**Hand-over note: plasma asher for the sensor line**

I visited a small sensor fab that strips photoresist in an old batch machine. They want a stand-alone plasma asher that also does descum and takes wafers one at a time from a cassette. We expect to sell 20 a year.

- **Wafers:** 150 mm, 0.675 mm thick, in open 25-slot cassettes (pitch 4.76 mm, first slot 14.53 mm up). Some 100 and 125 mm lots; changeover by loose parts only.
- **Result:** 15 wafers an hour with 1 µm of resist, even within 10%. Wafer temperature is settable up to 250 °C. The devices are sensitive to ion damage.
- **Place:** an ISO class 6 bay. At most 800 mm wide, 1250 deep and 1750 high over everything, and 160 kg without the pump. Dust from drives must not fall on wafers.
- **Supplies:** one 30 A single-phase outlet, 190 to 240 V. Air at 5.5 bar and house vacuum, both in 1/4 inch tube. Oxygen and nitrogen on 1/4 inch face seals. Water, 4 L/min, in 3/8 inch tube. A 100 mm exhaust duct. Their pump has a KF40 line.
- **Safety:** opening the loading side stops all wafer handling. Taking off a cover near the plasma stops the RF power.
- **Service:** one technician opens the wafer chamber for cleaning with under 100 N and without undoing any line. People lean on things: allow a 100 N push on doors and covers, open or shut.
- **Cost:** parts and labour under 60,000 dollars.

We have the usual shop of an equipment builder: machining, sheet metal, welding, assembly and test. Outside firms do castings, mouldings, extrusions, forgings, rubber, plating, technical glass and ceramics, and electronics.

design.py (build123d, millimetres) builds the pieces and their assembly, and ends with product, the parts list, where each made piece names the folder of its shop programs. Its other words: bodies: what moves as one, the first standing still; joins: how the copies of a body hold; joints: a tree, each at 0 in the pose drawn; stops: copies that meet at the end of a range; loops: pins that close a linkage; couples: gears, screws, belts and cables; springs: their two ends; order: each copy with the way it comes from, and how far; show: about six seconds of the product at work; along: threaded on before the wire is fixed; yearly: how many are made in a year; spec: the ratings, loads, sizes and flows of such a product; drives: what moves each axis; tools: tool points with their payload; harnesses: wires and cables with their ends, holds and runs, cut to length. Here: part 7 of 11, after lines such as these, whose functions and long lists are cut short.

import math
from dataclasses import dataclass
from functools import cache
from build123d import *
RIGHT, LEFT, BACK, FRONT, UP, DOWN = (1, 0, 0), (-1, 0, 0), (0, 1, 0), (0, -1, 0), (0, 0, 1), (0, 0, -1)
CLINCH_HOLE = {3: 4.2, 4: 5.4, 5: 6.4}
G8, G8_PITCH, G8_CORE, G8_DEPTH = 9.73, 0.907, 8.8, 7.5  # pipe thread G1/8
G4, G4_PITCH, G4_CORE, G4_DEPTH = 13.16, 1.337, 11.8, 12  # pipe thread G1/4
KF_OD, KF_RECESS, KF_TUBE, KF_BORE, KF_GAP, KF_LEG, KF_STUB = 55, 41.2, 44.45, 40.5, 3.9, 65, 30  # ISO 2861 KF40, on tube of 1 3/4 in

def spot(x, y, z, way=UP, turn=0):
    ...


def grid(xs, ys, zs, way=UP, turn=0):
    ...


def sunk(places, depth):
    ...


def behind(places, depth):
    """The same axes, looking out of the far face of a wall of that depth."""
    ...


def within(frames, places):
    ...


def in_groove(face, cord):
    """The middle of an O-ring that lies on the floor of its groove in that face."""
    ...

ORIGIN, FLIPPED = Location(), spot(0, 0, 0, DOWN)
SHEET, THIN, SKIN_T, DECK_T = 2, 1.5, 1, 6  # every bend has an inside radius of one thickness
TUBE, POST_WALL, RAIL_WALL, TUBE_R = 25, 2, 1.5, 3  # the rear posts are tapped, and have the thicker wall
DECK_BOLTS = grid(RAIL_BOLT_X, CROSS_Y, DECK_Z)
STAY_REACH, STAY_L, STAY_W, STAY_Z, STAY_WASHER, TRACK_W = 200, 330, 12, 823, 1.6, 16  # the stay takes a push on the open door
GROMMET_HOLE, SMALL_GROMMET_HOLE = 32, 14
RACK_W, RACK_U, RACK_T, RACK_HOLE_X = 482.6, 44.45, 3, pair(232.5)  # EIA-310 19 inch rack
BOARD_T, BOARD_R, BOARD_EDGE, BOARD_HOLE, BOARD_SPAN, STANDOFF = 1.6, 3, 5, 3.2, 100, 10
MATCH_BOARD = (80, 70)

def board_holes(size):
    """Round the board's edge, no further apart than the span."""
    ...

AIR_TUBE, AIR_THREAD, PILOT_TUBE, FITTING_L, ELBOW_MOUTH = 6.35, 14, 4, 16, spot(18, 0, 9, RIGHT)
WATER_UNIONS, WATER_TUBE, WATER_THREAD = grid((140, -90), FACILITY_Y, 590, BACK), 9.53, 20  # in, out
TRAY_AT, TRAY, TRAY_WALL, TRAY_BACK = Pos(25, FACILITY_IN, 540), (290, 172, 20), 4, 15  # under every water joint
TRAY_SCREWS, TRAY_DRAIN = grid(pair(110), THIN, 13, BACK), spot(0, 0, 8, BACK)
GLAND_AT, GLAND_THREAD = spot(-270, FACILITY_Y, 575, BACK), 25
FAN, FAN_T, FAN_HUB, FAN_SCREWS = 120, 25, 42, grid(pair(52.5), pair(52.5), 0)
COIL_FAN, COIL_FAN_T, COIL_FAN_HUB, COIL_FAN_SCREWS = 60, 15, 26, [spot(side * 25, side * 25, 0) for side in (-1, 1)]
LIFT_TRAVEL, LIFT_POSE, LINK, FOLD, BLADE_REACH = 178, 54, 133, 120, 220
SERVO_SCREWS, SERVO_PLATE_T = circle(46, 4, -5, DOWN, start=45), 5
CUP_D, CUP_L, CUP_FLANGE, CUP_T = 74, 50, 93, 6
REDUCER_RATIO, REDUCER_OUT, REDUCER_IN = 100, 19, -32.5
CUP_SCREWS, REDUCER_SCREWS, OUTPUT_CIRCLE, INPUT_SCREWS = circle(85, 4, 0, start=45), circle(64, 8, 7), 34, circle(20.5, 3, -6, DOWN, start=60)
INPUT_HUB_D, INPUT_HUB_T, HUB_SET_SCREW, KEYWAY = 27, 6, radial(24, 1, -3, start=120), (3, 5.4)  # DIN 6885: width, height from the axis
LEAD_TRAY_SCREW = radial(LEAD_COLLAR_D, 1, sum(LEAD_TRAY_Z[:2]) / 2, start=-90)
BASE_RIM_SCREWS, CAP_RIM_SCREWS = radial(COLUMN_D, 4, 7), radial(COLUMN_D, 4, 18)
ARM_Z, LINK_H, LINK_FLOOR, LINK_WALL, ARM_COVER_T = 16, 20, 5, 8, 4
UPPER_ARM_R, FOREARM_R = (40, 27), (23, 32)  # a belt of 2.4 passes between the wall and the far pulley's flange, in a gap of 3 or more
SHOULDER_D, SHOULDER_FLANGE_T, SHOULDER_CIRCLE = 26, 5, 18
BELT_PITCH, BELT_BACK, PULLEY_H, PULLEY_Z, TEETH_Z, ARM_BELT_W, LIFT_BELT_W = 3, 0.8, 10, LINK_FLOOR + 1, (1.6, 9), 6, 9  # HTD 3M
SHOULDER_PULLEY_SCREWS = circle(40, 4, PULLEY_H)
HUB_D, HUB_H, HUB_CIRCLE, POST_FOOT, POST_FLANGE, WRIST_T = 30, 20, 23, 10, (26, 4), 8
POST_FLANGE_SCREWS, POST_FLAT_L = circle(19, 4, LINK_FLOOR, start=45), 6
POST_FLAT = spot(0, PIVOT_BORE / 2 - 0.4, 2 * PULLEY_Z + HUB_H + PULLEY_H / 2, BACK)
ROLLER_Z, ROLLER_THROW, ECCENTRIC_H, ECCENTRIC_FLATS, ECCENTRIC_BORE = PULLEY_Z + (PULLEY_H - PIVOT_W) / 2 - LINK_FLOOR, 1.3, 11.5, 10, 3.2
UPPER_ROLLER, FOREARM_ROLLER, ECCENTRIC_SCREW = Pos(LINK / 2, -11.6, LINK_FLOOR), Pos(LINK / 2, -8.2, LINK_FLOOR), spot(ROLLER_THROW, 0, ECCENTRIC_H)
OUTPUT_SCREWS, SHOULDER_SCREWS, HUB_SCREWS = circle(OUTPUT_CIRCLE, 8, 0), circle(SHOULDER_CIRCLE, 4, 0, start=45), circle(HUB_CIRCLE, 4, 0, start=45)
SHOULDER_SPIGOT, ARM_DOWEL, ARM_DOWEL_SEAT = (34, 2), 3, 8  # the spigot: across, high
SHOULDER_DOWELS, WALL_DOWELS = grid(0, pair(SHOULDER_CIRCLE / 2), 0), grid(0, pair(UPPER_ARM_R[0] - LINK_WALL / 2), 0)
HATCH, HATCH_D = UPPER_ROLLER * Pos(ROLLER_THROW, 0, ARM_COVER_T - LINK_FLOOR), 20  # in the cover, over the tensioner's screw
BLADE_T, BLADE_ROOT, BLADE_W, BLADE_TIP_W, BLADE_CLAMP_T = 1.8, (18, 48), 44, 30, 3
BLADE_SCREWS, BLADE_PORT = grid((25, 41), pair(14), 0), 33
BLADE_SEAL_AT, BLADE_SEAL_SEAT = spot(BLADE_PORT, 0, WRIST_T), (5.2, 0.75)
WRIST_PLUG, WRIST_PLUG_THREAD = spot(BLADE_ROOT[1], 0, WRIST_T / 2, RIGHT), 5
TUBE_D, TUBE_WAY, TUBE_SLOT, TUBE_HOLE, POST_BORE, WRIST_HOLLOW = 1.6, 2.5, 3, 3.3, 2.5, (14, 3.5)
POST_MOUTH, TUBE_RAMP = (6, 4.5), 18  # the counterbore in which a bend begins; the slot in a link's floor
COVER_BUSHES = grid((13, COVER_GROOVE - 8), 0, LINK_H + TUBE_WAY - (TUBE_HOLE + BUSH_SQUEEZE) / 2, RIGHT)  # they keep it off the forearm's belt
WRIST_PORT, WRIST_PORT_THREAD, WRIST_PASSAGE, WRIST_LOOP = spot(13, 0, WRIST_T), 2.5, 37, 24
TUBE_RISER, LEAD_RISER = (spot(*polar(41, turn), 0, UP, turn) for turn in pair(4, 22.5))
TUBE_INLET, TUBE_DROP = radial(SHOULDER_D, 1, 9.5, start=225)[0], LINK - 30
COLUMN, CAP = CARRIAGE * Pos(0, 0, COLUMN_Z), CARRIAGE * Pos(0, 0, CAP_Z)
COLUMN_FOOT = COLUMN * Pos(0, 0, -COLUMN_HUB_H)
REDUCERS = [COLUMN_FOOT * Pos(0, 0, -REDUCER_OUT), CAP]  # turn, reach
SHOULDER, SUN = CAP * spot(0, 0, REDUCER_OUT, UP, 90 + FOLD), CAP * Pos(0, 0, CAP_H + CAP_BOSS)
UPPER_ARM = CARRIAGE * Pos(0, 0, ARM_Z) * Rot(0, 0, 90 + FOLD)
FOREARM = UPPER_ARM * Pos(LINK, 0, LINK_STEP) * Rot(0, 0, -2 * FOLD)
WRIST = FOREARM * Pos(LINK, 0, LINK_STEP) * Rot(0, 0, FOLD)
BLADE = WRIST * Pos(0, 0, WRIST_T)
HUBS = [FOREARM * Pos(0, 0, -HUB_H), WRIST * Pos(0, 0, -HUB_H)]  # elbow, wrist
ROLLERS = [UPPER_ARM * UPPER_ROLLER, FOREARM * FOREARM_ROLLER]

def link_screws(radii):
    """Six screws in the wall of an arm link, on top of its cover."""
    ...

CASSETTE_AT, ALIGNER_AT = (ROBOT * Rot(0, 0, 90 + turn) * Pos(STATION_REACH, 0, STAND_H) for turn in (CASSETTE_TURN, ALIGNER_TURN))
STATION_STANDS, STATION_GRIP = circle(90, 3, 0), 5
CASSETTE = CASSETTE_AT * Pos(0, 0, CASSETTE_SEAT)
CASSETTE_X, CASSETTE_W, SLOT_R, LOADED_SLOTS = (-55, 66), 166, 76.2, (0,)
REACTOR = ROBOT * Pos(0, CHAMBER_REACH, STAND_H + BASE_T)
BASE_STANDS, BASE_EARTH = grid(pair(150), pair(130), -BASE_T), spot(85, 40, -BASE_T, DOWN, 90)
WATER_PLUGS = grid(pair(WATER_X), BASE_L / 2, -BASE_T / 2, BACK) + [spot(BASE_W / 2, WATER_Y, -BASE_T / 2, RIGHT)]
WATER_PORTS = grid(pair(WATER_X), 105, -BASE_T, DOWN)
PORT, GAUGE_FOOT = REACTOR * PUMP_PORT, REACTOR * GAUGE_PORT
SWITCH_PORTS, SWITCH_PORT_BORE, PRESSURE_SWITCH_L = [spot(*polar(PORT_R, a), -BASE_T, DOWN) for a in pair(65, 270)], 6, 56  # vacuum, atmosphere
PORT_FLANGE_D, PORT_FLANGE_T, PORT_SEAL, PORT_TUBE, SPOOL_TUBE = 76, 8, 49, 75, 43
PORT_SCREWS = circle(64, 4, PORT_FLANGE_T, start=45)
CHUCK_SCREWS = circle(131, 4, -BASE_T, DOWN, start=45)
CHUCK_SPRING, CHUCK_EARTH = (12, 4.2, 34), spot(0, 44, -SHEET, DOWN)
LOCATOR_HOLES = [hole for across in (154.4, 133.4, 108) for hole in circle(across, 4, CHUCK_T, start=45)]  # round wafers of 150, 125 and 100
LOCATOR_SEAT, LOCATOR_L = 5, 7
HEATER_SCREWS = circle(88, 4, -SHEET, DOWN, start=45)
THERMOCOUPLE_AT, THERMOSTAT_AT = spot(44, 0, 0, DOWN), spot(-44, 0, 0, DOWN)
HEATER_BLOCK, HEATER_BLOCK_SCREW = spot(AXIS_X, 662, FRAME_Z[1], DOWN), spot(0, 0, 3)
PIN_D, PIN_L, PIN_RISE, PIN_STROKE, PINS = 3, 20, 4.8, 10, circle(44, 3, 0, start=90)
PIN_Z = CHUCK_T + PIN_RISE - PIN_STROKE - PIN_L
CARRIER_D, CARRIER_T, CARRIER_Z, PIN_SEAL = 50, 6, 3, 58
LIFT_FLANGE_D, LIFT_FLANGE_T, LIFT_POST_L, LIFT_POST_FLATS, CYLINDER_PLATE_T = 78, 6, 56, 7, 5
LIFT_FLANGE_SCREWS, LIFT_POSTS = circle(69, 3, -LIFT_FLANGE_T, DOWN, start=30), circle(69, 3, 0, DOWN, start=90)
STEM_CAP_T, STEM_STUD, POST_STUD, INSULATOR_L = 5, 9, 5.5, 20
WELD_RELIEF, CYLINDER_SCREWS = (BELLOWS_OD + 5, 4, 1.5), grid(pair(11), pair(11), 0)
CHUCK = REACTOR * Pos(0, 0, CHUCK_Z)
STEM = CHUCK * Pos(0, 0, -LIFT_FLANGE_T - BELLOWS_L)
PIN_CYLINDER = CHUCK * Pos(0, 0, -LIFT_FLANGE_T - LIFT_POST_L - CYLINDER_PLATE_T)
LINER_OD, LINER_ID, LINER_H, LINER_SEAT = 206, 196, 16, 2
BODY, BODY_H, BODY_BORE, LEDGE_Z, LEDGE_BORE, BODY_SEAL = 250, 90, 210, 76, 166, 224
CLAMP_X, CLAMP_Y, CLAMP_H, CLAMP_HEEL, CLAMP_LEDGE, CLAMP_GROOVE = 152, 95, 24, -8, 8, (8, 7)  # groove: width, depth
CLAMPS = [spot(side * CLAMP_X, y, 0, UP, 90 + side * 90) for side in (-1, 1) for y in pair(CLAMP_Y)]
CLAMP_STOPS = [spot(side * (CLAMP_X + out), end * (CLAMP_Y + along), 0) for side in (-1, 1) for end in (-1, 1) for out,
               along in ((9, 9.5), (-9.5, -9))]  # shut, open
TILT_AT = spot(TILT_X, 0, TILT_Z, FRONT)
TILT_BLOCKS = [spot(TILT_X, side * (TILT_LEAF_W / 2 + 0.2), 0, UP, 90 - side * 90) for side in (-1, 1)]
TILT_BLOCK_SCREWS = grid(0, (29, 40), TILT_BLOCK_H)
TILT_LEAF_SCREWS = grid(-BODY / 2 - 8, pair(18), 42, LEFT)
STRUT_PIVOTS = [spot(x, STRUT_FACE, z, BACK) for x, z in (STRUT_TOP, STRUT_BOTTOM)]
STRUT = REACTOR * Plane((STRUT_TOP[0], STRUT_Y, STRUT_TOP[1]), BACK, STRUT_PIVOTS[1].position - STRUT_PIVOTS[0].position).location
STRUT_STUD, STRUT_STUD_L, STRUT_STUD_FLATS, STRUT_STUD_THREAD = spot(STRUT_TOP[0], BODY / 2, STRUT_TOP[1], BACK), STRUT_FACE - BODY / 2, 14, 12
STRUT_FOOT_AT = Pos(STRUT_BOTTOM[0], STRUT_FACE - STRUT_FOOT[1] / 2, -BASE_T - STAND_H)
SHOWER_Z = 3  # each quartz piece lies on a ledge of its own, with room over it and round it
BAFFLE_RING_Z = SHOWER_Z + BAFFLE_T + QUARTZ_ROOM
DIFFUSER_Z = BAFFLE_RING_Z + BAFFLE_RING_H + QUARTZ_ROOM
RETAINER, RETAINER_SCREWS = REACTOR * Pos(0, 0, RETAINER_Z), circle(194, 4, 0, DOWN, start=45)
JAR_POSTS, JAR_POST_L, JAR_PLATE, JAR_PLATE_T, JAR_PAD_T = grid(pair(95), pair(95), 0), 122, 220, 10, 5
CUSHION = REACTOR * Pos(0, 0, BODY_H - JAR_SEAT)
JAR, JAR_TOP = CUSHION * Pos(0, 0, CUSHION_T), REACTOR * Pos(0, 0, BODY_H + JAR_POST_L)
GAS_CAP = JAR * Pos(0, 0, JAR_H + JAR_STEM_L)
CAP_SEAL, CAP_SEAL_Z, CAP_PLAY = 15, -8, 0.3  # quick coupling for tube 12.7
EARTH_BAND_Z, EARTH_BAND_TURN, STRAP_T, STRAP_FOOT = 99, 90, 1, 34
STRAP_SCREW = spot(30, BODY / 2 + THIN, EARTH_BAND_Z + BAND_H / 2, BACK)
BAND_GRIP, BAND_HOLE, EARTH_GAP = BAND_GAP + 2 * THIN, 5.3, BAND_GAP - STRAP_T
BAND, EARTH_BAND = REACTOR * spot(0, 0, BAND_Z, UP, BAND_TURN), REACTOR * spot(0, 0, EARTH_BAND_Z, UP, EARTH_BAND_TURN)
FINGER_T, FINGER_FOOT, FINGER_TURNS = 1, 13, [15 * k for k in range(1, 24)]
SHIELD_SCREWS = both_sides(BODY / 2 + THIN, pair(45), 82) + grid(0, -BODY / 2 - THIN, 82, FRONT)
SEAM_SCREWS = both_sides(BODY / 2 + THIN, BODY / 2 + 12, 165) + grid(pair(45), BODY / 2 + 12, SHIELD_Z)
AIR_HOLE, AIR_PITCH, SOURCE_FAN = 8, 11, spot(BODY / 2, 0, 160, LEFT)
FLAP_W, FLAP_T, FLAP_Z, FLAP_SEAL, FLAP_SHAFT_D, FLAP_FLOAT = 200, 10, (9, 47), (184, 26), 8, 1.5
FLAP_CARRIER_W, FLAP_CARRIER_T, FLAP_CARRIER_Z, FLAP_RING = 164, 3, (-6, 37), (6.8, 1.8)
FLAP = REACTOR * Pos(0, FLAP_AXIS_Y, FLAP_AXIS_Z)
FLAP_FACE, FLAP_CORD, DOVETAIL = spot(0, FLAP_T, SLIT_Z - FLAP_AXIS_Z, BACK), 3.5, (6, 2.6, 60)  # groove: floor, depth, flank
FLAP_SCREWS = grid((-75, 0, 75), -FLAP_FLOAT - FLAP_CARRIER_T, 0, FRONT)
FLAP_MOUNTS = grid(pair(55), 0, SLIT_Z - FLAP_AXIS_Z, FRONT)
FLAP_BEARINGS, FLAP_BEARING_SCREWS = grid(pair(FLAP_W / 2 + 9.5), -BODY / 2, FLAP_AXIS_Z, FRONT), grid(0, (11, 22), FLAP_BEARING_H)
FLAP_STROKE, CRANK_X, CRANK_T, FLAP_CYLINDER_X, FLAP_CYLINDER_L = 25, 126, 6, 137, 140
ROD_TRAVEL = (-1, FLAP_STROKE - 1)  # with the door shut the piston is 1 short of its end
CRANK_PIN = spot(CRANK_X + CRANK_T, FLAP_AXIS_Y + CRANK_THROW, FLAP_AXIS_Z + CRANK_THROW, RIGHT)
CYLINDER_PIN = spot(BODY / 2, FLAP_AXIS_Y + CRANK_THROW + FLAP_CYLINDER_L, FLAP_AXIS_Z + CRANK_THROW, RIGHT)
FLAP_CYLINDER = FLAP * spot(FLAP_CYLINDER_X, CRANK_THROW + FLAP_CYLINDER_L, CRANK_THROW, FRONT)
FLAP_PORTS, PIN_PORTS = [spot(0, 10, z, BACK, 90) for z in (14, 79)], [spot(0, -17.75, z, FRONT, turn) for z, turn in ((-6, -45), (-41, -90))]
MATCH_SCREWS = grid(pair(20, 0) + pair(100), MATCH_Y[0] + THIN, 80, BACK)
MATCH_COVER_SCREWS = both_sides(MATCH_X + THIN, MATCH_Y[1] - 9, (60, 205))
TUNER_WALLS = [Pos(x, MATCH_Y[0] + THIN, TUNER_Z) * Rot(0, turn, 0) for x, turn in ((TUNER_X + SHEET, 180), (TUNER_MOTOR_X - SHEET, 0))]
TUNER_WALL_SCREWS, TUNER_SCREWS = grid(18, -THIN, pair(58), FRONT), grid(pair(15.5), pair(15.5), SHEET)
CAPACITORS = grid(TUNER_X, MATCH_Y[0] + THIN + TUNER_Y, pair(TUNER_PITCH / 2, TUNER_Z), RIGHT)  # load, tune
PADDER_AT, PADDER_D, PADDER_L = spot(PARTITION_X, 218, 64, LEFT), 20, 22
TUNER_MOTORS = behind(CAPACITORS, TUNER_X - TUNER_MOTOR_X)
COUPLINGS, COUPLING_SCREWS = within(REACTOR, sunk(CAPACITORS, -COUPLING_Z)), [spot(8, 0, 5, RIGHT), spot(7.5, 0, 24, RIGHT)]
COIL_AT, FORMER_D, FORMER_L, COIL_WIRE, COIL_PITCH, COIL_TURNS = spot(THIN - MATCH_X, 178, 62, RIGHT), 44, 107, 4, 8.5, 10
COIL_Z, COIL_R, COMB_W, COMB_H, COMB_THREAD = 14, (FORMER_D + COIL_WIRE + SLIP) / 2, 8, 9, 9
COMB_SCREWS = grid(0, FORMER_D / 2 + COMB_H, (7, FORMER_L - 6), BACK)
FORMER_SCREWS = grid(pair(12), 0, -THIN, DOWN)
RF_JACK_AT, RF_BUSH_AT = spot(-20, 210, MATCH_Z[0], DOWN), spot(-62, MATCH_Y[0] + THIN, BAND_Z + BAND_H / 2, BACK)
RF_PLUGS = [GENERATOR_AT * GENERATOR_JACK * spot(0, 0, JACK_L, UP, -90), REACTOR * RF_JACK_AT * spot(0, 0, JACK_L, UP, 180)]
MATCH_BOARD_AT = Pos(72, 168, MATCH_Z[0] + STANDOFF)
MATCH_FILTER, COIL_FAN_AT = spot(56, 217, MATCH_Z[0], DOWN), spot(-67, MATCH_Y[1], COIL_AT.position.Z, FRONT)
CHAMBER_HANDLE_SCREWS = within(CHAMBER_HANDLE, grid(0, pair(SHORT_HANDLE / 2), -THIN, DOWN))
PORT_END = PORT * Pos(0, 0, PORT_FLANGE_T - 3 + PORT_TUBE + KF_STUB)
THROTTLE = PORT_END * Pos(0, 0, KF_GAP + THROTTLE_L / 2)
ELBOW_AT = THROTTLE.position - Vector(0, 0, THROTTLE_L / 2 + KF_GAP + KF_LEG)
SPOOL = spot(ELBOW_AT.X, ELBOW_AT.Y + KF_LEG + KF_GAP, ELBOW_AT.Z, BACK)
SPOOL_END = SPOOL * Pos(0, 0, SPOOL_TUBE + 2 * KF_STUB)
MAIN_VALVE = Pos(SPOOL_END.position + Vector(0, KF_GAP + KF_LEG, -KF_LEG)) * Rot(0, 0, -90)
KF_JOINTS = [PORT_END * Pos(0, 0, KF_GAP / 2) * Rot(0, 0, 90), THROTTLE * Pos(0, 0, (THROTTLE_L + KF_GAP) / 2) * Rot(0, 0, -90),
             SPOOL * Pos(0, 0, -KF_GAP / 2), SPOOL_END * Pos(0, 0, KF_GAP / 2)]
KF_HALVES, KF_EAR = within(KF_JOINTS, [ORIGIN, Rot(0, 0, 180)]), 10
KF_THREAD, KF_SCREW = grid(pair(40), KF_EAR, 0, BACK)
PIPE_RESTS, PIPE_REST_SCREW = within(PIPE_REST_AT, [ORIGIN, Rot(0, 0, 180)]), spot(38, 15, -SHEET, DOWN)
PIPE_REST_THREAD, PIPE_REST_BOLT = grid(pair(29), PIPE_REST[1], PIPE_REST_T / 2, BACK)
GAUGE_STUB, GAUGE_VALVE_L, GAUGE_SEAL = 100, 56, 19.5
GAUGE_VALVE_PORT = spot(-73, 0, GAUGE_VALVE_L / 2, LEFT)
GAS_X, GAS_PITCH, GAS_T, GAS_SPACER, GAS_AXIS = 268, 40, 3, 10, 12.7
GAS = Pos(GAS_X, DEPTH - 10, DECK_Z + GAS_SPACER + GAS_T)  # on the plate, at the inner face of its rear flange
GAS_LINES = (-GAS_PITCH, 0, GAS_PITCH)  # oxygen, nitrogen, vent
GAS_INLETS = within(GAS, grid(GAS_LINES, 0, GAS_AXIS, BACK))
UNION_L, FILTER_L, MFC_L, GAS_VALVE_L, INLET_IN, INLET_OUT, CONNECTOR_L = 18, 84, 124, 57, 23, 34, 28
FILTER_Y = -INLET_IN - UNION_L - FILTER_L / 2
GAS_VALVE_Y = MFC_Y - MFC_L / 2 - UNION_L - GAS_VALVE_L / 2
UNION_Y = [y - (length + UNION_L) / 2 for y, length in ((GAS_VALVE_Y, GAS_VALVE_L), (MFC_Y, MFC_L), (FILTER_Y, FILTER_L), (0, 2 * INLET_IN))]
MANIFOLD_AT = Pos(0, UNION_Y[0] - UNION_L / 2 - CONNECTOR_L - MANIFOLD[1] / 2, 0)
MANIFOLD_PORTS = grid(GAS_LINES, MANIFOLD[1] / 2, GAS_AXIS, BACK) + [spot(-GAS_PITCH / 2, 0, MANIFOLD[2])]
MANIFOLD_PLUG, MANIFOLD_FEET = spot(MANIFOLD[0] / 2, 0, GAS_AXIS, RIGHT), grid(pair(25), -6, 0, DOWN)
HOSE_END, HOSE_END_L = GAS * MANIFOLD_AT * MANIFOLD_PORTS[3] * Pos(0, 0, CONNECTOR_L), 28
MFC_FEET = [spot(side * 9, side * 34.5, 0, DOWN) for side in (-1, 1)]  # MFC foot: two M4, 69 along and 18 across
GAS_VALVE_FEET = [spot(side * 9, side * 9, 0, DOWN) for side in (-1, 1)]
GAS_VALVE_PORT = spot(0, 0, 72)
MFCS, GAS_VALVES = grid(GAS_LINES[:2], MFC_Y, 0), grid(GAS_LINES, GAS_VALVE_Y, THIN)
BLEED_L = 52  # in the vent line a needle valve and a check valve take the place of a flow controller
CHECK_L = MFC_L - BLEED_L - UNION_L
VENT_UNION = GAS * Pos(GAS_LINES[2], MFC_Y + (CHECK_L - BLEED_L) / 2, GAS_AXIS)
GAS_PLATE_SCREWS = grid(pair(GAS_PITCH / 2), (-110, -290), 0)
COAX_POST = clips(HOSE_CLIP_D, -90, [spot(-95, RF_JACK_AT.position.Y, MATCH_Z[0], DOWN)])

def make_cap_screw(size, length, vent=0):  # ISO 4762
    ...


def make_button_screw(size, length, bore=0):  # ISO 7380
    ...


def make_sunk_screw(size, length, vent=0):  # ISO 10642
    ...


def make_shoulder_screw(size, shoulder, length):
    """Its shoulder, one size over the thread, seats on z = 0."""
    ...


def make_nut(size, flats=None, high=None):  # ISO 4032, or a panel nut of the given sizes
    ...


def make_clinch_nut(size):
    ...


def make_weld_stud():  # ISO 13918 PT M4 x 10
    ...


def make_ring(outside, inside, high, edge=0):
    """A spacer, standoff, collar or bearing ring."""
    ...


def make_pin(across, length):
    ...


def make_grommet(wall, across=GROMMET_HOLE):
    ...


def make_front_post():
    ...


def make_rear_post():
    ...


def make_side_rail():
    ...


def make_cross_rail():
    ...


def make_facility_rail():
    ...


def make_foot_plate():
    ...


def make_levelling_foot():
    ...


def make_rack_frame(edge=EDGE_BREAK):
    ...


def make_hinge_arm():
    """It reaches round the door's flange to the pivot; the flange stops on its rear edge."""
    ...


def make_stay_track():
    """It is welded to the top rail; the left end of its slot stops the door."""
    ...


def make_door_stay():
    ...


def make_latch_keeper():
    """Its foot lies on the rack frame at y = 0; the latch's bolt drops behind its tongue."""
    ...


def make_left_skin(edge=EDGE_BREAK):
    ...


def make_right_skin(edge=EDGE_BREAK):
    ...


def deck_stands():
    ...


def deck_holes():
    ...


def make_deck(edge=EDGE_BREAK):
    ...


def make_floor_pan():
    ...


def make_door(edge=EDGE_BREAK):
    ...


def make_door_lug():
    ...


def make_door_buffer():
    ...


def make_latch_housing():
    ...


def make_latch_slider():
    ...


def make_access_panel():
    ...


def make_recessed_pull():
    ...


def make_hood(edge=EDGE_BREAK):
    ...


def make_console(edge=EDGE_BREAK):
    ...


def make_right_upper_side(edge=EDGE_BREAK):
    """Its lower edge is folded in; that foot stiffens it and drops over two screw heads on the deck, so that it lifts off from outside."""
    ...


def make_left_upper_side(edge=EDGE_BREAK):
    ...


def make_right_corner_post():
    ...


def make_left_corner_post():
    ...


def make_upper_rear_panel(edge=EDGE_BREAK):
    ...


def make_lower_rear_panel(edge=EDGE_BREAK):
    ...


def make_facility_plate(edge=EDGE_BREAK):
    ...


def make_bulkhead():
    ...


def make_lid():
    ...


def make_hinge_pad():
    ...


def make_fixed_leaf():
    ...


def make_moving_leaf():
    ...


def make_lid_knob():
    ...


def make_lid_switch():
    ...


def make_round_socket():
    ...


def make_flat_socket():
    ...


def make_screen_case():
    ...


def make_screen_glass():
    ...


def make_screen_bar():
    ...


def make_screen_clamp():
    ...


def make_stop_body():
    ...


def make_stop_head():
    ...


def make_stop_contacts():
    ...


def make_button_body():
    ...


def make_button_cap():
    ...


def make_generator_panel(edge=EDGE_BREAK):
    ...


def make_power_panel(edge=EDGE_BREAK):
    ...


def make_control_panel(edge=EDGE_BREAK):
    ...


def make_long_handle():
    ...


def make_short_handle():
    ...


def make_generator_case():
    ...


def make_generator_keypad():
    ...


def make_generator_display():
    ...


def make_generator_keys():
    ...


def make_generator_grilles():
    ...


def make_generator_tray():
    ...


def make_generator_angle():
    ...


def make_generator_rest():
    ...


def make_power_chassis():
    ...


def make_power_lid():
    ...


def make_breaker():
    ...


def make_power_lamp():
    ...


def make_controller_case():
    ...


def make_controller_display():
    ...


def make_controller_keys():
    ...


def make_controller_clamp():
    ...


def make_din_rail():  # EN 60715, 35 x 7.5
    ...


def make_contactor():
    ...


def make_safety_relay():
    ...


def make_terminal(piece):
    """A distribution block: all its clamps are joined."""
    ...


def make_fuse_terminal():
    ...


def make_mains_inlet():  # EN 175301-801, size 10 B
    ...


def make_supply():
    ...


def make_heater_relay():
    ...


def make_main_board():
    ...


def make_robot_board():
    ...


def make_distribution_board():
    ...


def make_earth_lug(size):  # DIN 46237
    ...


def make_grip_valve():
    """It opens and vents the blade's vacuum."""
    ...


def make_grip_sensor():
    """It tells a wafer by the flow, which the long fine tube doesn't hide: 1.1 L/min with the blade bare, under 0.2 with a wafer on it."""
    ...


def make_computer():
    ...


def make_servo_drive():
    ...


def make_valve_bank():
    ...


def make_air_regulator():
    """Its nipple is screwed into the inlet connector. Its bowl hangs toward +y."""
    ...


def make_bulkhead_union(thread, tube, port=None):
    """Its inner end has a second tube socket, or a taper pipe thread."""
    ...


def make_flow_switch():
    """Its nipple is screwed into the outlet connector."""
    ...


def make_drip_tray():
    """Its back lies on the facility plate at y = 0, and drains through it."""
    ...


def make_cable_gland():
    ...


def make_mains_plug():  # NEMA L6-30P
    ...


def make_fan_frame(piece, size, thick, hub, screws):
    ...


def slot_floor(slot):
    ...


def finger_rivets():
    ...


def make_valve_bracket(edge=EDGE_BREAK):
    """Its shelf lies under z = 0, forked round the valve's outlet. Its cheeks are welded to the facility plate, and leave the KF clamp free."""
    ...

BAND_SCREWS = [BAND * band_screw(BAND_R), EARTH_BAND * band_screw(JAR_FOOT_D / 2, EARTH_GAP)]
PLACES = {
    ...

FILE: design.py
    "Reducer output": sunk([COLUMN_FOOT, SHOULDER], REDUCER_OUT),
    "Reducer input": REDUCERS,
    "Reducer screw": within(REDUCERS, REDUCER_SCREWS),
    "Input hub": sunk(REDUCERS, -REDUCER_IN),
    "Hub set screw": within(sunk(REDUCERS, -REDUCER_IN), HUB_SET_SCREW),
    "Input screw": within(sunk(REDUCERS, -REDUCER_IN), INPUT_SCREWS),
    "Arm servo case": sunk(REDUCERS, CUP_L),
    "Arm servo shaft": sunk(REDUCERS, CUP_L),
    "Arm servo screw": within(sunk(REDUCERS, CUP_L), SERVO_SCREWS),

    "Output screw": within([COLUMN_FOOT, SHOULDER], sunk(OUTPUT_SCREWS, -SHOULDER_FLANGE_T)),
    "Column base": [COLUMN],
    "Lead tray": REDUCERS[:1],
    "Lead tray screw": within(REDUCERS[0], sunk(LEAD_TRAY_SCREW, 1)),
    "Column": [COLUMN],
    "Column cap": [CAP],
    "Column screw": within(COLUMN, BASE_RIM_SCREWS) + within(CAP, CAP_RIM_SCREWS),
    "Shoulder shaft": [SHOULDER],
    "Shoulder pulley": [SUN],
    "Shoulder pulley screw": within(SUN, SHOULDER_PULLEY_SCREWS),
    "Upper arm": [UPPER_ARM],
    "Upper arm cover": sunk([UPPER_ARM], -LINK_H),
    "Shoulder screw": within(UPPER_ARM, sunk(SHOULDER_SCREWS, -LINK_H - ARM_COVER_T)),
    "Shoulder dowel": within(UPPER_ARM, sunk(SHOULDER_DOWELS, ARM_DOWEL_SEAT - LINK_H)),
    "Wall dowel": within(UPPER_ARM, sunk(WALL_DOWELS, ARM_DOWEL_SEAT - LINK_H)),
    "Hatch plug": within(UPPER_ARM, sunk([HATCH], -LINK_H)),
    "Forearm": [FOREARM],
    "Forearm cover": sunk([FOREARM], -LINK_H),
    "Arm cover screw": within(UPPER_ARM, link_screws(UPPER_ARM_R)) + within(FOREARM, link_screws(FOREARM_R)),
    "Elbow post": [UPPER_ARM * Pos(LINK, 0)],
    "Elbow post screw": within(UPPER_ARM * Pos(LINK, 0), POST_FLANGE_SCREWS),
    "Wrist post": [FOREARM * Pos(LINK, 0)],
    "Post screw": [FOREARM * Pos(0, 0, PULLEY_Z + PULLEY_H), WRIST],
    "Hub bearing outer": within(HUBS, grid(0, 0, (0, HUB_H - 5))),
    "Hub bearing inner": within(HUBS, grid(0, 0, (0, HUB_H - 5))),
    "Bearing spacer": sunk(HUBS, -5),
    "Elbow pulley": HUBS[:1],
    "Forearm pulley": [FOREARM * Pos(0, 0, PULLEY_Z)],
    "Forearm set screw": sunk([UPPER_ARM * Pos(LINK, 0) * POST_FLAT], -4),
    "Wrist pulley": HUBS[1:],
    "Upper arm belt": [UPPER_ARM * Pos(0, 0, PULLEY_Z + PULLEY_H / 2)],
    "Forearm belt": [FOREARM * Pos(0, 0, PULLEY_Z + PULLEY_H / 2)],
    "Roller eccentric": ROLLERS,
    "Roller bearing outer": sunk(ROLLERS, -ROLLER_Z),
    "Roller bearing inner": sunk(ROLLERS, -ROLLER_Z),
    "Roller spacer": ROLLERS,
    "Roller screw": within(ROLLERS, [ECCENTRIC_SCREW]),
    "Elbow screw": within(FOREARM, sunk(HUB_SCREWS, -LINK_FLOOR)),
    "Wrist": [WRIST],
    "Wrist screw": within(WRIST, sunk(HUB_SCREWS, -WRIST_T)),
    "Wrist plug": [WRIST * WRIST_PLUG],
    "Tube bush": [SHOULDER * TUBE_INLET, SHOULDER * TUBE_INLET * Pos(0, 0, -LINK_FLOOR), WRIST * Pos(0, 0, WRIST_HOLLOW[1] + LINK_FLOOR),
                  CAP * TUBE_RISER, *within(FOREARM, COVER_BUSHES)],
    "Elbow bush": [UPPER_ARM * Pos(LINK, 0, POST_MOUTH[1] - POST_FLANGE[1])],
    "Wrist bush": [FOREARM * Pos(LINK, 0, POST_MOUTH[1])],
    "Wrist fitting": [WRIST * WRIST_PORT],
    "Blade": [BLADE],
    "Blade strip": [BLADE],
    "Blade seal": sunk([WRIST * BLADE_SEAL_AT], BLADE_SEAL_SEAT[1] - 0.5),
    "Blade clamp": sunk([BLADE], -BLADE_T),
    "Blade screw": sunk(within(BLADE, BLADE_SCREWS), -BLADE_T - BLADE_CLAMP_T),
    # Stations
    "Stand": deck_stands(),
    "Stand foot screw": behind(deck_holes()[len(DECK_BOLTS):], DECK_T),
    "Station screw": sunk(within([CASSETTE_AT, ALIGNER_AT], STATION_STANDS), -STATION_GRIP),
    "Cassette plate": [CASSETTE_AT],
    "Aligner": [ALIGNER_AT],
    "Cassette": [CASSETTE],
    "Wafer": [BLADE * Pos(BLADE_REACH, 0, BLADE_T)] + [CASSETTE * Pos(0, 0, slot_floor(slot)) for slot in LOADED_SLOTS],
    # Reactor: base, chuck and pin lift
    "Base plate": [REACTOR],
    "Base screw": sunk(within(REACTOR, BASE_STANDS), -STATION_GRIP),
    "Water plug": within(REACTOR, WATER_PLUGS),
    "Water fitting": within(REACTOR, WATER_PORTS) + [TRAY_AT * TRAY_DRAIN],
    "Chuck ring": [REACTOR],
    "Chuck seal": [in_groove(REACTOR, 3.5), in_groove(CHUCK * FLIPPED, 3.5)],
    "Chuck": [CHUCK],
    "Chuck spring": within(REACTOR, CHUCK_SCREWS),
    "Chuck screw": within(REACTOR, sunk(CHUCK_SCREWS, -CHUCK_SPRING[2])),
    "Heater": [CHUCK],
    "Heater clamp": [CHUCK],
    "Heater screw": within(CHUCK, HEATER_SCREWS),
    "Chuck earth lug": [CHUCK * CHUCK_EARTH],
    "Chuck earth screw": sunk([CHUCK * CHUCK_EARTH], -0.8),
    "Thermocouple": [CHUCK * THERMOCOUPLE_AT],
    "Thermostat": [CHUCK * THERMOSTAT_AT],
    "Heater terminal": [HEATER_BLOCK],
    "Heater terminal screw": [HEATER_BLOCK * HEATER_BLOCK_SCREW],
    "Lift pin": within(CHUCK, sunk(PINS, -PIN_Z)),
    "Locator pin": within(CHUCK, sunk(LOCATOR_HOLES[:4], LOCATOR_SEAT)),
    "Pin carrier": sunk([CHUCK], -CARRIER_Z),
    "Carrier screw": sunk([CHUCK], -CARRIER_Z - CARRIER_T),
    "Lift flange": [CHUCK],
    "Lift seal": [in_groove(CHUCK, 2.5)],
    "Lift flange screw": within(CHUCK, LIFT_FLANGE_SCREWS),
    "Bellows": [STEM],
    "Lift stem": [STEM],
    "Bellows insulator": sunk([STEM], STEM_CAP_T),
    "Insulator stud": sunk([PIN_CYLINDER], -14),
    "Lift post": within(CHUCK, sunk(LIFT_POSTS, -LIFT_FLANGE_T)),
    "Cylinder plate": [PIN_CYLINDER],
    "Cylinder plate screw": within(PIN_CYLINDER, LIFT_POSTS),
    "Pin cylinder body": [PIN_CYLINDER],
    "Pin cylinder rod": [PIN_CYLINDER],
    "Pin cylinder screw": within(PIN_CYLINDER, sunk(CYLINDER_SCREWS, -CYLINDER_PLATE_T)),
    "Liner ring": sunk([REACTOR], LINER_SEAT),
    "Pump ring": sunk([REACTOR], LINER_SEAT - LINER_H),
    "Swing clamp": within(REACTOR, CLAMPS),
    "Clamp bolt": within(REACTOR, sunk(CLAMPS, -CLAMP_H)),
    "Clamp stop": within(REACTOR, sunk(CLAMP_STOPS, 7)),
    "Tilt block": within(REACTOR, TILT_BLOCKS),
    "Tilt block screw": within(REACTOR, within(TILT_BLOCKS, TILT_BLOCK_SCREWS)),
    "Tilt pin": sunk([REACTOR * TILT_AT], 50),
    # Reactor: chamber, source and door
    "Chamber body": [REACTOR],
    "Body seal": [in_groove(REACTOR, 3.5)],
    "Tilt leaf": [REACTOR * TILT_AT],
    "Tilt leaf screw": within(REACTOR, TILT_LEAF_SCREWS),
    "Strut stud": [REACTOR * STRUT_STUD],
    "Strut foot": [REACTOR * STRUT_FOOT_AT],
    "Strut tube": [STRUT],
    "Strut rod": [STRUT],
    "Strut pivot": within(REACTOR, STRUT_PIVOTS),
    "Baffle retainer": [RETAINER],
    "Showerhead": sunk([RETAINER], -SHOWER_Z),
    "Baffle ring": sunk([RETAINER], -BAFFLE_RING_Z),
    "Diffuser": sunk([RETAINER], -DIFFUSER_Z),
    "Baffle screw": within(RETAINER, RETAINER_SCREWS),
    "Bell jar": [JAR],
    "Jar seal": [in_groove(JAR, 3.5)],
    "Jar cushion": [CUSHION],
    "Jar stud": within(REACTOR, sunk(JAR_POSTS, -BODY_H - 15)),
    "Jar post": within(REACTOR, sunk(JAR_POSTS, -BODY_H)),
    "Jar retainer": [JAR_TOP],
    "Jar pad": [JAR_TOP],
    "Jar screw": within(JAR_TOP, sunk(JAR_POSTS, -JAR_PLATE_T)),
    "Gas cap": [GAS_CAP],
    "Gas cap seal": [GAS_CAP * Pos(0, 0, CAP_SEAL_Z)],
    "Electrode band": [BAND],
    "Electrode finger": [BAND * Rot(0, 0, turn) for turn in FINGER_TURNS],
    "Finger rivet": within(BAND, finger_rivets()),
    "Earth band": [EARTH_BAND],
    "Band screw": sunk(BAND_SCREWS, BAND_GRIP),
    "Band spring": BAND_SCREWS,
    "Earth strap": [REACTOR],
    "Band nut": behind(BAND_SCREWS, BAND_GRIP),
    "Strap screw": [REACTOR * STRAP_SCREW],
    "Strap nut": behind([REACTOR * STRAP_SCREW], THIN + STRAP_T),
    "RF shield": [REACTOR],
    "Shield screw": within(REACTOR, SHIELD_SCREWS + SEAM_SCREWS),
    "Wafer door": [FLAP],
    "Door seal": sunk([FLAP * FLAP_FACE], DOVETAIL[1] - FLAP_CORD / 2),
    "Door shaft": [FLAP],
    "Wafer door screw": within(FLAP, FLAP_SCREWS),
    "Door carrier": [FLAP],
    "Float screw": within(FLAP, FLAP_MOUNTS),
    "Float ring": within(FLAP, sunk(FLAP_MOUNTS, -FLAP_FLOAT / 2) + sunk(FLAP_MOUNTS, -1.5 * FLAP_FLOAT - FLAP_CARRIER_T)),
    "Door bearing": within(REACTOR, FLAP_BEARINGS),
    "Door bearing screw": within(REACTOR, within(FLAP_BEARINGS, FLAP_BEARING_SCREWS)),
    "Door crank": [FLAP * Pos(CRANK_X, 0)],
    "Crank pin": [FLAP * spot(CRANK_X + CRANK_T / 2, 8, 0, FRONT)],
    "Door cylinder body": [FLAP_CYLINDER],
    "Door cylinder rod": sunk([FLAP_CYLINDER], ROD_TRAVEL[0]),
    "Rod end": sunk([FLAP_CYLINDER], -FLAP_CYLINDER_L),
    "Rod nut": behind([FLAP_CYLINDER], 30 - FLAP_CYLINDER_L),
    "Rod pivot": [REACTOR * CRANK_PIN],
    "Cylinder pivot": [REACTOR * CYLINDER_PIN],
    "Cylinder spacer": [REACTOR * CYLINDER_PIN],
    "Speed controller": within(PIN_CYLINDER, PIN_PORTS) + within(FLAP_CYLINDER, FLAP_PORTS),
    # Matching box; of two like sets the first is the load capacitor's, the second the tune capacitor's
    "Match box": [REACTOR],
    "Match screw": within(REACTOR, MATCH_SCREWS),
    "Match clinch nut": within(REACTOR, behind(MATCH_COVER_SCREWS + SEAM_SCREWS, 2 * THIN) + behind(COAX_POST, THIN)),
    "Tuner clinch nut": within(REACTOR, behind(within(TUNER_WALLS, TUNER_WALL_SCREWS), THIN + SHEET)),
    "Match cover": [REACTOR],
    "Coil fan frame": [REACTOR * COIL_FAN_AT * Rot(0, 0, 180)],
    "Coil fan rotor": [REACTOR * COIL_FAN_AT],
    "Fan tapping screw": within(REACTOR, within(SOURCE_FAN, FAN_SCREWS) + within(COIL_FAN_AT, COIL_FAN_SCREWS)),
    "Chamber handle screw": within(REACTOR, CHAMBER_HANDLE_SCREWS),
    "Match cover screw": within(REACTOR, MATCH_COVER_SCREWS),
    "Tuner wall": within(REACTOR, TUNER_WALLS),
    "Tuner wall screw": within(REACTOR, within(TUNER_WALLS, TUNER_WALL_SCREWS)),
    "Capacitor stator": within(REACTOR, CAPACITORS[:1]),
    "Capacitor rotor": within(REACTOR, CAPACITORS[:1]),
    "Tune capacitor stator": within(REACTOR, CAPACITORS[1:]),
    "Tune capacitor rotor": within(REACTOR, CAPACITORS[1:]),
    "Capacitor screw": within(REACTOR, within(CAPACITORS, TUNER_SCREWS)),
    "Stepper case": within(REACTOR, TUNER_MOTORS),
    "Stepper shaft": within(REACTOR, TUNER_MOTORS),
    "Stepper screw": within(REACTOR, within(TUNER_MOTORS, TUNER_SCREWS)),
    "Tuner coupling": COUPLINGS,
    "Coupling set screw": within(COUPLINGS, COUPLING_SCREWS),
    "Coil former": [REACTOR * COIL_AT],
    "Former screw": within(REACTOR * COIL_AT, FORMER_SCREWS),
    "Match coil": sunk([REACTOR * COIL_AT], -COIL_Z),
    "Coil comb": [REACTOR * COIL_AT],
    "Comb screw": within(REACTOR * COIL_AT, COMB_SCREWS),
    "RF jack": [REACTOR * RF_JACK_AT],
    "RF plug": RF_PLUGS,
    "RF bush": [REACTOR * RF_BUSH_AT],
    "Jack nut": behind(within(REACTOR, [RF_JACK_AT, RF_BUSH_AT, MATCH_FILTER]), THIN),
    "Match filter": [REACTOR * MATCH_FILTER],
    "Match partition": [REACTOR],
    "Padder": [REACTOR * PADDER_AT],
    "Padder screw": behind([REACTOR * PADDER_AT], THIN),
    "Match board": [REACTOR * MATCH_BOARD_AT],
    "Match standoff": sunk(within(REACTOR * MATCH_BOARD_AT, board_holes(MATCH_BOARD)), BOARD_T + STANDOFF),
    "Match board screw": within(REACTOR * MATCH_BOARD_AT, board_holes(MATCH_BOARD)),
    # Vacuum line
    "Port flange": [PORT],
    "Port seal": [in_groove(PORT * FLIPPED, 3)],
    "Port screw": within(PORT, PORT_SCREWS),
    "Port tube": sunk([PORT], 3 - PORT_FLANGE_T),
    "KF stub": [PORT_END * FLIPPED, SPOOL, SPOOL_END * FLIPPED],
    "Spool tube": sunk([SPOOL], -KF_STUB),
    "Centering ring": KF_JOINTS,
    "Centering seal": KF_JOINTS,
    "KF clamp": KF_HALVES,
    "KF screw": within(KF_HALVES, [KF_SCREW]),
    "Throttle body": [THROTTLE],
    "Throttle vane": [THROTTLE],
    "Vacuum elbow": [spot(*ELBOW_AT, DOWN, -90)],
    "Pipe rest": PIPE_RESTS,
    "Pipe rest bolt": within(PIPE_RESTS, [PIPE_REST_BOLT]),
    "Pipe rest screw": within(PIPE_RESTS, [PIPE_REST_SCREW]),
    "Main valve body": [MAIN_VALVE],
    "Main valve actuator": [MAIN_VALVE],
    "Main valve poppet": [MAIN_VALVE],
    "Gauge adapter": [GAUGE_FOOT],
    "Gauge seal": [in_groove(GAUGE_FOOT * FLIPPED, 2.5)],
    "Gauge valve": sunk([GAUGE_FOOT], -GAUGE_STUB),
    "Gauge": sunk([GAUGE_FOOT], -GAUGE_STUB - GAUGE_VALVE_L),
    "Vacuum switch": within(REACTOR, SWITCH_PORTS[:1]),
    "Atmosphere switch": within(REACTOR, SWITCH_PORTS[1:]),
    # Gas panel
    "Gas plate": [GAS],
    "Gas plate spacer": sunk(within(GAS, GAS_PLATE_SCREWS), GAS_T + GAS_SPACER),
    "Gas plate screw": within(GAS, GAS_PLATE_SCREWS),
    "Gas inlet": GAS_INLETS,
    "Inlet nut": sunk(GAS_INLETS, -GAS_T),
    "Line union": within(GAS, [spot(x, y, GAS_AXIS) for y in UNION_Y for x in GAS_LINES]),
    "Gas filter": within(GAS, grid(GAS_LINES, FILTER_Y, GAS_AXIS)),
    "Oxygen controller": [GAS * MFCS[0]],
    "Nitrogen controller": [GAS * MFCS[1]],
    "Bleed valve": [VENT_UNION * Pos(0, (UNION_L + BLEED_L) / 2)],
    "Vent union": [VENT_UNION],
    "Check valve": [VENT_UNION * Pos(0, -(UNION_L + CHECK_L) / 2)],
    "Gas valve": within(GAS, GAS_VALVES),
    "Tube fitting": within(within(GAS, GAS_VALVES), [GAS_VALVE_PORT]) + [GAUGE_FOOT * Pos(0, 0, GAUGE_STUB) * GAUGE_VALVE_PORT],
    "Valve shim": [GAS * Pos(0, GAS_VALVE_Y)],
    "Gas valve screw": sunk(within(GAS, within(GAS_VALVES, GAS_VALVE_FEET)), -GAS_T - THIN),
    "Gas foot screw": sunk(within(GAS, within(MFCS, MFC_FEET) + within(MANIFOLD_AT, MANIFOLD_FEET)), -GAS_T),
    "Gas manifold": [GAS * MANIFOLD_AT],
    "Manifold plug": [GAS * MANIFOLD_AT * MANIFOLD_PLUG],
    "Gas connector": within(GAS * MANIFOLD_AT, MANIFOLD_PORTS),
    "Hose end": [HOSE_END],
}
# These sets of places take one and the same standard part.
SETS = {
    "Sheet screw": (
        "Hood foot screw", "Hood top screw", "Console screw", "Side screw", "Upper rear screw", "Lower rear screw",
        "Bulkhead screw", "Screen screw", "Generator screw", "Power lid screw", "Switchgear screw", "Hanger screw", "Pan screw", "Exhaust screw",
        "Can screw", "Guard screw", "Loop screw", "Shield screw", "Match screw", "Match cover screw", "Tuner wall screw",
        "Gas foot screw", "Duct screw", "Stile screw", "Riser screw", "Coax clip screw", "Bulkhead clip screw", "Hood clip screw",
        "Heater terminal screw", "Bond screw", "Strap screw", "Padder screw", "Mains inlet screw", "Loop bracket screw"),

    "Clinch nut": (
        "Pan clinch nut", "Hood clinch nut", "Console clinch nut", "Corner clinch nut", "Bulkhead clinch nut", "Tray clinch nut", "Angle clinch nut",
        "Chassis clinch nut", "Duct clinch nut", "Exhaust clinch nut", "Match clinch nut", "Tuner clinch nut",
        "Stile clinch nut"),
    "Tuner screw": ("Capacitor screw", "Stepper screw", "Match board screw", "Rear switch screw", "Board screw"),
    "Stand screw": ("Stand foot screw", "Station screw", "Base screw"),
    "Servo screw": ("Lift servo screw", "Arm servo screw", "Chuck earth screw", "Upper stop screw"),
    "Arm screw": ("Column screw", "Shoulder screw", "Arm cover screw", "Elbow screw"),
    "Panel screw": ("Access screw", "Earth screw", "Gas valve screw", "Long handle screw", "Short handle screw", "Pipe rest screw"),
    "Small button screw": ("Cover switch screw", "Breaker screw"),
    "Leaf screw": ("Hinge screw", "Lid screw"),
    "Block screw": ("Ball nut screw", "Platform screw", "Gas plate screw", "Support screw"),
    "Flange screw": ("Servo plate screw", "Cup screw", "Lift flange screw"),
    "Small cap screw": ("Heater screw", "Wafer door screw"),
    "Gear screw": ("Input screw", "Output screw"),
    "Effector screw": ("Wrist screw", "Blade screw"),
    "Rail screw": ("Guide screw", "Saddle screw", "Reducer screw"),
    "Button screw": ("Knob screw", "Former screw"),
    "Long button screw": ("Roller screw", "Comb screw"),
    "Short bolt": ("Robot floor screw", "Tilt leaf screw"),
    "Bolt": ("Pan bolt", "Clamp bolt"),
    "Long bolt": ("Deck bolt", "Pipe rest bolt"),
    "Dowel": ("Clamp stop", "Shoulder dowel", "Wall dowel"),
    "Long set screw": ("Hub set screw", "Lead tray screw"),
    "Short set screw": ("Pulley set screw", "Forearm set screw"),
    "Long standoff": ("Guard post", "Bulkhead post", "Coax post"),
    "Short standoff": ("Board standoff", "Match standoff"),
    "Panel clinch nut": ("Skin clinch nut", "Rack clinch nut", "Earth clinch nut"),
    "Levelling nut": ("Foot nut", "Foot lock nut"),
    "Plain nut": ("Lid nut", "Chassis nut", "Fan nut", "Riser nut", "Band nut", "Strap nut"),
    "Rail nut": ("Deck nut", "Pan nut"),
    "Gas union": ("Line union", "Vent union"),
    "Hose clip": ("Bulkhead clip", "Hood clip", "Coax clip"),
    "Tie base": ("Skin tie base", "Deck tie base", "Hood tie base", "Console tie base", "Screen tie base", "Chamber tie base"),
}
PLACES |= {piece: [place for name in names for place in PLACES[name]] for piece, names in SETS.items()}


def placed(name, piece):
    return [place * piece for place in PLACES[name]]


if __name__ == "__main__":
    assembly = Compound(children=[
        *placed("Front post", make_front_post()),  # Front post
        *placed("Rear post", make_rear_post()),  # Rear post
        *placed("Side rail", make_side_rail()),  # Side rail
        *placed("Cross rail", make_cross_rail()),  # Cross rail
        *placed("Facility rail", make_facility_rail()),  # Facility rail
        *placed("Facility plate", make_facility_plate()),  # Facility plate
        *placed("Valve bracket", make_valve_bracket()),  # Valve bracket
        *placed("Foot plate", make_foot_plate()),  # Foot plate
        *placed("Levelling foot", make_levelling_foot()),  # Levelling foot
        *placed("Levelling nut", make_nut(12)),  # Levelling nut
        *placed("Rack frame", make_rack_frame()),  # Rack frame
        *placed("Hinge arm", make_hinge_arm()),  # Hinge arm
        *placed("Latch keeper", make_latch_keeper()),  # Latch keeper
        *placed("Left skin", make_left_skin()),  # Left skin
        *placed("Right skin", make_right_skin()),  # Right skin
        *placed("Rail sleeve", make_ring(10, 6.4, TUBE - RAIL_WALL)),  # Rail sleeve
        *placed("Deck", make_deck()),  # Deck
        *placed("Long bolt", make_cap_screw(6, 40)),  # Long bolt
        *placed("Deck grommet", make_grommet(DECK_T)),  # Deck grommet
        *placed("Floor pan", make_floor_pan()),  # Floor pan
        *placed("Bolt", make_cap_screw(6, 35)),  # Bolt
        *placed("Door", make_door()),  # Door
        *placed("Door lug", make_door_lug()),  # Door lug
        *placed("Door pivot", make_shoulder_screw(5, 8, 6)),  # Door pivot
        *placed("Door stay", make_door_stay()),  # Door stay
        *placed("Stay washer", make_ring(12, 6.4, STAY_WASHER)),  # Stay washer
        *placed("Stay track", make_stay_track()),  # Stay track
        *placed("Door buffer", make_door_buffer()),  # Door buffer
        *placed("Latch housing", make_latch_housing()),  # Latch housing
        *placed("Latch slider", make_latch_slider()),  # Latch slider
        *placed("Access panel", make_access_panel()),  # Access panel
        *placed("Panel screw", make_button_screw(5, 10)),  # Panel screw
        *placed("Panel clinch nut", make_clinch_nut(5)),  # Panel clinch nut
        *placed("Recessed pull", make_recessed_pull()),  # Recessed pull
        *placed("Round socket", make_round_socket()),  # Round socket
        *placed("Flat socket", make_flat_socket()),  # Flat socket
        *placed("Earth lug", make_earth_lug(5)),  # Earth lug
        *placed("Bond lug", make_earth_lug(4)),  # Bond lug
        *placed("Earth nut", make_nut(5)),  # Earth nut
        *placed("Hood", make_hood()),  # Hood
        *placed("Console", make_console()),  # Console
        *placed("Left upper side", make_left_upper_side()),  # Left upper side
        *placed("Right upper side", make_right_upper_side()),  # Right upper side
        *placed("Side peg", make_cap_screw(4, 5)),  # Side peg
        *placed("Left corner post", make_left_corner_post()),  # Left corner post
        *placed("Right corner post", make_right_corner_post()),  # Right corner post
        *placed("Upper rear panel", make_upper_rear_panel()),  # Upper rear panel
        *placed("Lower rear panel", make_lower_rear_panel()),  # Lower rear panel
        *placed("Bulkhead", make_bulkhead()),  # Bulkhead
        *placed("Small grommet", make_grommet(THIN, SMALL_GROMMET_HOLE)),  # Small grommet
        *placed("Lid", make_lid()),  # Lid
        *placed("Hinge pad", make_hinge_pad()),  # Hinge pad
        *placed("Fixed leaf", make_fixed_leaf()),  # Fixed leaf
        *placed("Moving leaf", make_moving_leaf()),  # Moving leaf
        *placed("Leaf screw", make_sunk_screw(4, 16)),  # Leaf screw
        *placed("Lid knob", make_lid_knob()),  # Lid knob
        *placed("Button screw", make_button_screw(4, 12)),  # Button screw
        *placed("Lid magnet", make_pin(6, 3)),  # Lid magnet
        *placed("Lid switch", make_lid_switch()),  # Lid switch
        *placed("Switch screw", make_sunk_screw(3, 8)),  # Switch screw
        *placed("Switch nut", make_nut(3)),  # Switch nut
        *placed("Cover switch", make_lid_switch()),  # Cover switch
        *placed("Small button screw", make_button_screw(3, 8)),  # Small button screw
        *placed("Cover magnet", make_pin(12, 3)),  # Cover magnet
        *placed("Screen case", make_screen_case()),  # Screen case
        *placed("Screen glass", make_screen_glass()),  # Screen glass
        *placed("Screen bar", make_screen_bar()),  # Screen bar
        *placed("Screen clamp", make_screen_clamp()),  # Screen clamp
        *placed("Stop body", make_stop_body()),  # Stop body
        *placed("Stop head", make_stop_head()),  # Stop head
        *placed("Stop nut", make_nut(22, 27, 5)),  # Stop nut
        *placed("Stop contacts", make_stop_contacts()),  # Stop contacts
        *placed("Button body", make_button_body()),  # Button body
        *placed("Button cap", make_button_cap()),  # Button cap
        *placed("Button nut", make_nut(16, 19, 4)),  # Button nut
        *placed("Rack screw", make_button_screw(5, 12)),  # Rack screw
        *placed("Generator panel", make_generator_panel()),  # Generator panel
        *placed("Long handle", make_long_handle()),  # Long handle
        *placed("Generator case", make_generator_case()),  # Generator case
        *placed("Generator keypad", make_generator_keypad()),  # Generator keypad
        *placed("Generator display", make_generator_display()),  # Generator display
        *placed("Generator keys", make_generator_keys()),  # Generator keys
        *placed("Generator grilles", make_generator_grilles()),  # Generator grilles
        *placed("Generator tray", make_generator_tray()),  # Generator tray
        *placed("Generator angle", make_generator_angle()),  # Generator angle
        *placed("Generator face screw", make_button_screw(4, 8)),  # Generator face screw
        *placed("Generator rest", make_generator_rest()),  # Generator rest
        *placed("Power panel", make_power_panel()),  # Power panel
        *placed("Short handle", make_short_handle()),  # Short handle
        *placed("Breaker", make_breaker()),  # Breaker
        *placed("Power lamp", make_power_lamp()),  # Power lamp
        *placed("Controller case", make_controller_case()),  # Controller case
        *placed("Controller display", make_controller_display()),  # Controller display
        *placed("Controller keys", make_controller_keys()),  # Controller keys
        *placed("Controller clamp", make_controller_clamp()),  # Controller clamp
        *placed("Power chassis", make_power_chassis()),  # Power chassis
        *placed("Chassis stud", make_weld_stud()),  # Chassis stud
        *placed("Mains inlet", make_mains_inlet()),  # Mains inlet
        *placed("Power lid", make_power_lid()),  # Power lid
        *placed("DIN rail", make_din_rail()),  # DIN rail
        *placed("Contactor", make_contactor()),  # Contactor
        *placed("Safety relay", make_safety_relay()),  # Safety relay
        *placed("Terminal", make_terminal("Terminal")),  # Terminal
        *placed("Earth terminal", make_terminal("Earth terminal")),  # Earth terminal
        *placed("Fuse terminal", make_fuse_terminal()),  # Fuse terminal
        *placed("Supply", make_supply()),  # Supply
        *placed("Heater relay", make_heater_relay()),  # Heater relay
        *placed("Control panel", make_control_panel()),  # Control panel
        *placed("Control grommet", make_grommet(RACK_T)),  # Control grommet
        *placed("Main board", make_main_board()),  # Main board
        *placed("Robot board", make_robot_board()),  # Robot board
        *placed("Distribution board", make_distribution_board()),  # Distribution board
        *placed("Short standoff", make_ring(CLINCH_HOLE[3], 3, STANDOFF)),  # Short standoff
        *placed("Computer", make_computer()),  # Computer
        *placed("Servo drive", make_servo_drive()),  # Servo drive
        *placed("Valve bank", make_valve_bank()),  # Valve bank
        *placed("Grip valve", make_grip_valve()),  # Grip valve
        *placed("Grip sensor", make_grip_sensor()),  # Grip sensor
        *placed("Air union", make_bulkhead_union(AIR_THREAD, AIR_TUBE)),  # Air union
        *placed("Air connector", make_bulkhead_union(AIR_THREAD, AIR_TUBE, G8)),  # Air connector
        *placed("Air union nut", make_nut(AIR_THREAD, 17, 4)),  # Air union nut
        *placed("Air regulator", make_air_regulator()),  # Air regulator
        *placed("Water union", make_bulkhead_union(WATER_THREAD, WATER_TUBE)),  # Water union
        *placed("Water connector", make_bulkhead_union(WATER_THREAD, WATER_TUBE, G4)),  # Water connector
        *placed("Water union nut", make_nut(WATER_THREAD, 24, 4)),  # Water union nut
        *placed("Flow switch", make_flow_switch()),  # Flow switch
        *placed("Drip tray", make_drip_tray()),  # Drip tray
        *placed("Drip tray screw", make_button_screw(4, 10)),  # Drip tray screw
        *placed("Cable gland", make_cable_gland()),  # Cable gland
        *placed("Gland nut", make_nut(GLAND_THREAD, 32, 5)),  # Gland nut
        *placed("Mains plug", make_mains_plug()),  # Mains plug
        *placed("Fan frame", make_fan_frame("Fan frame", FAN, FAN_T, FAN_HUB, FAN_SCREWS)),  # Fan frame
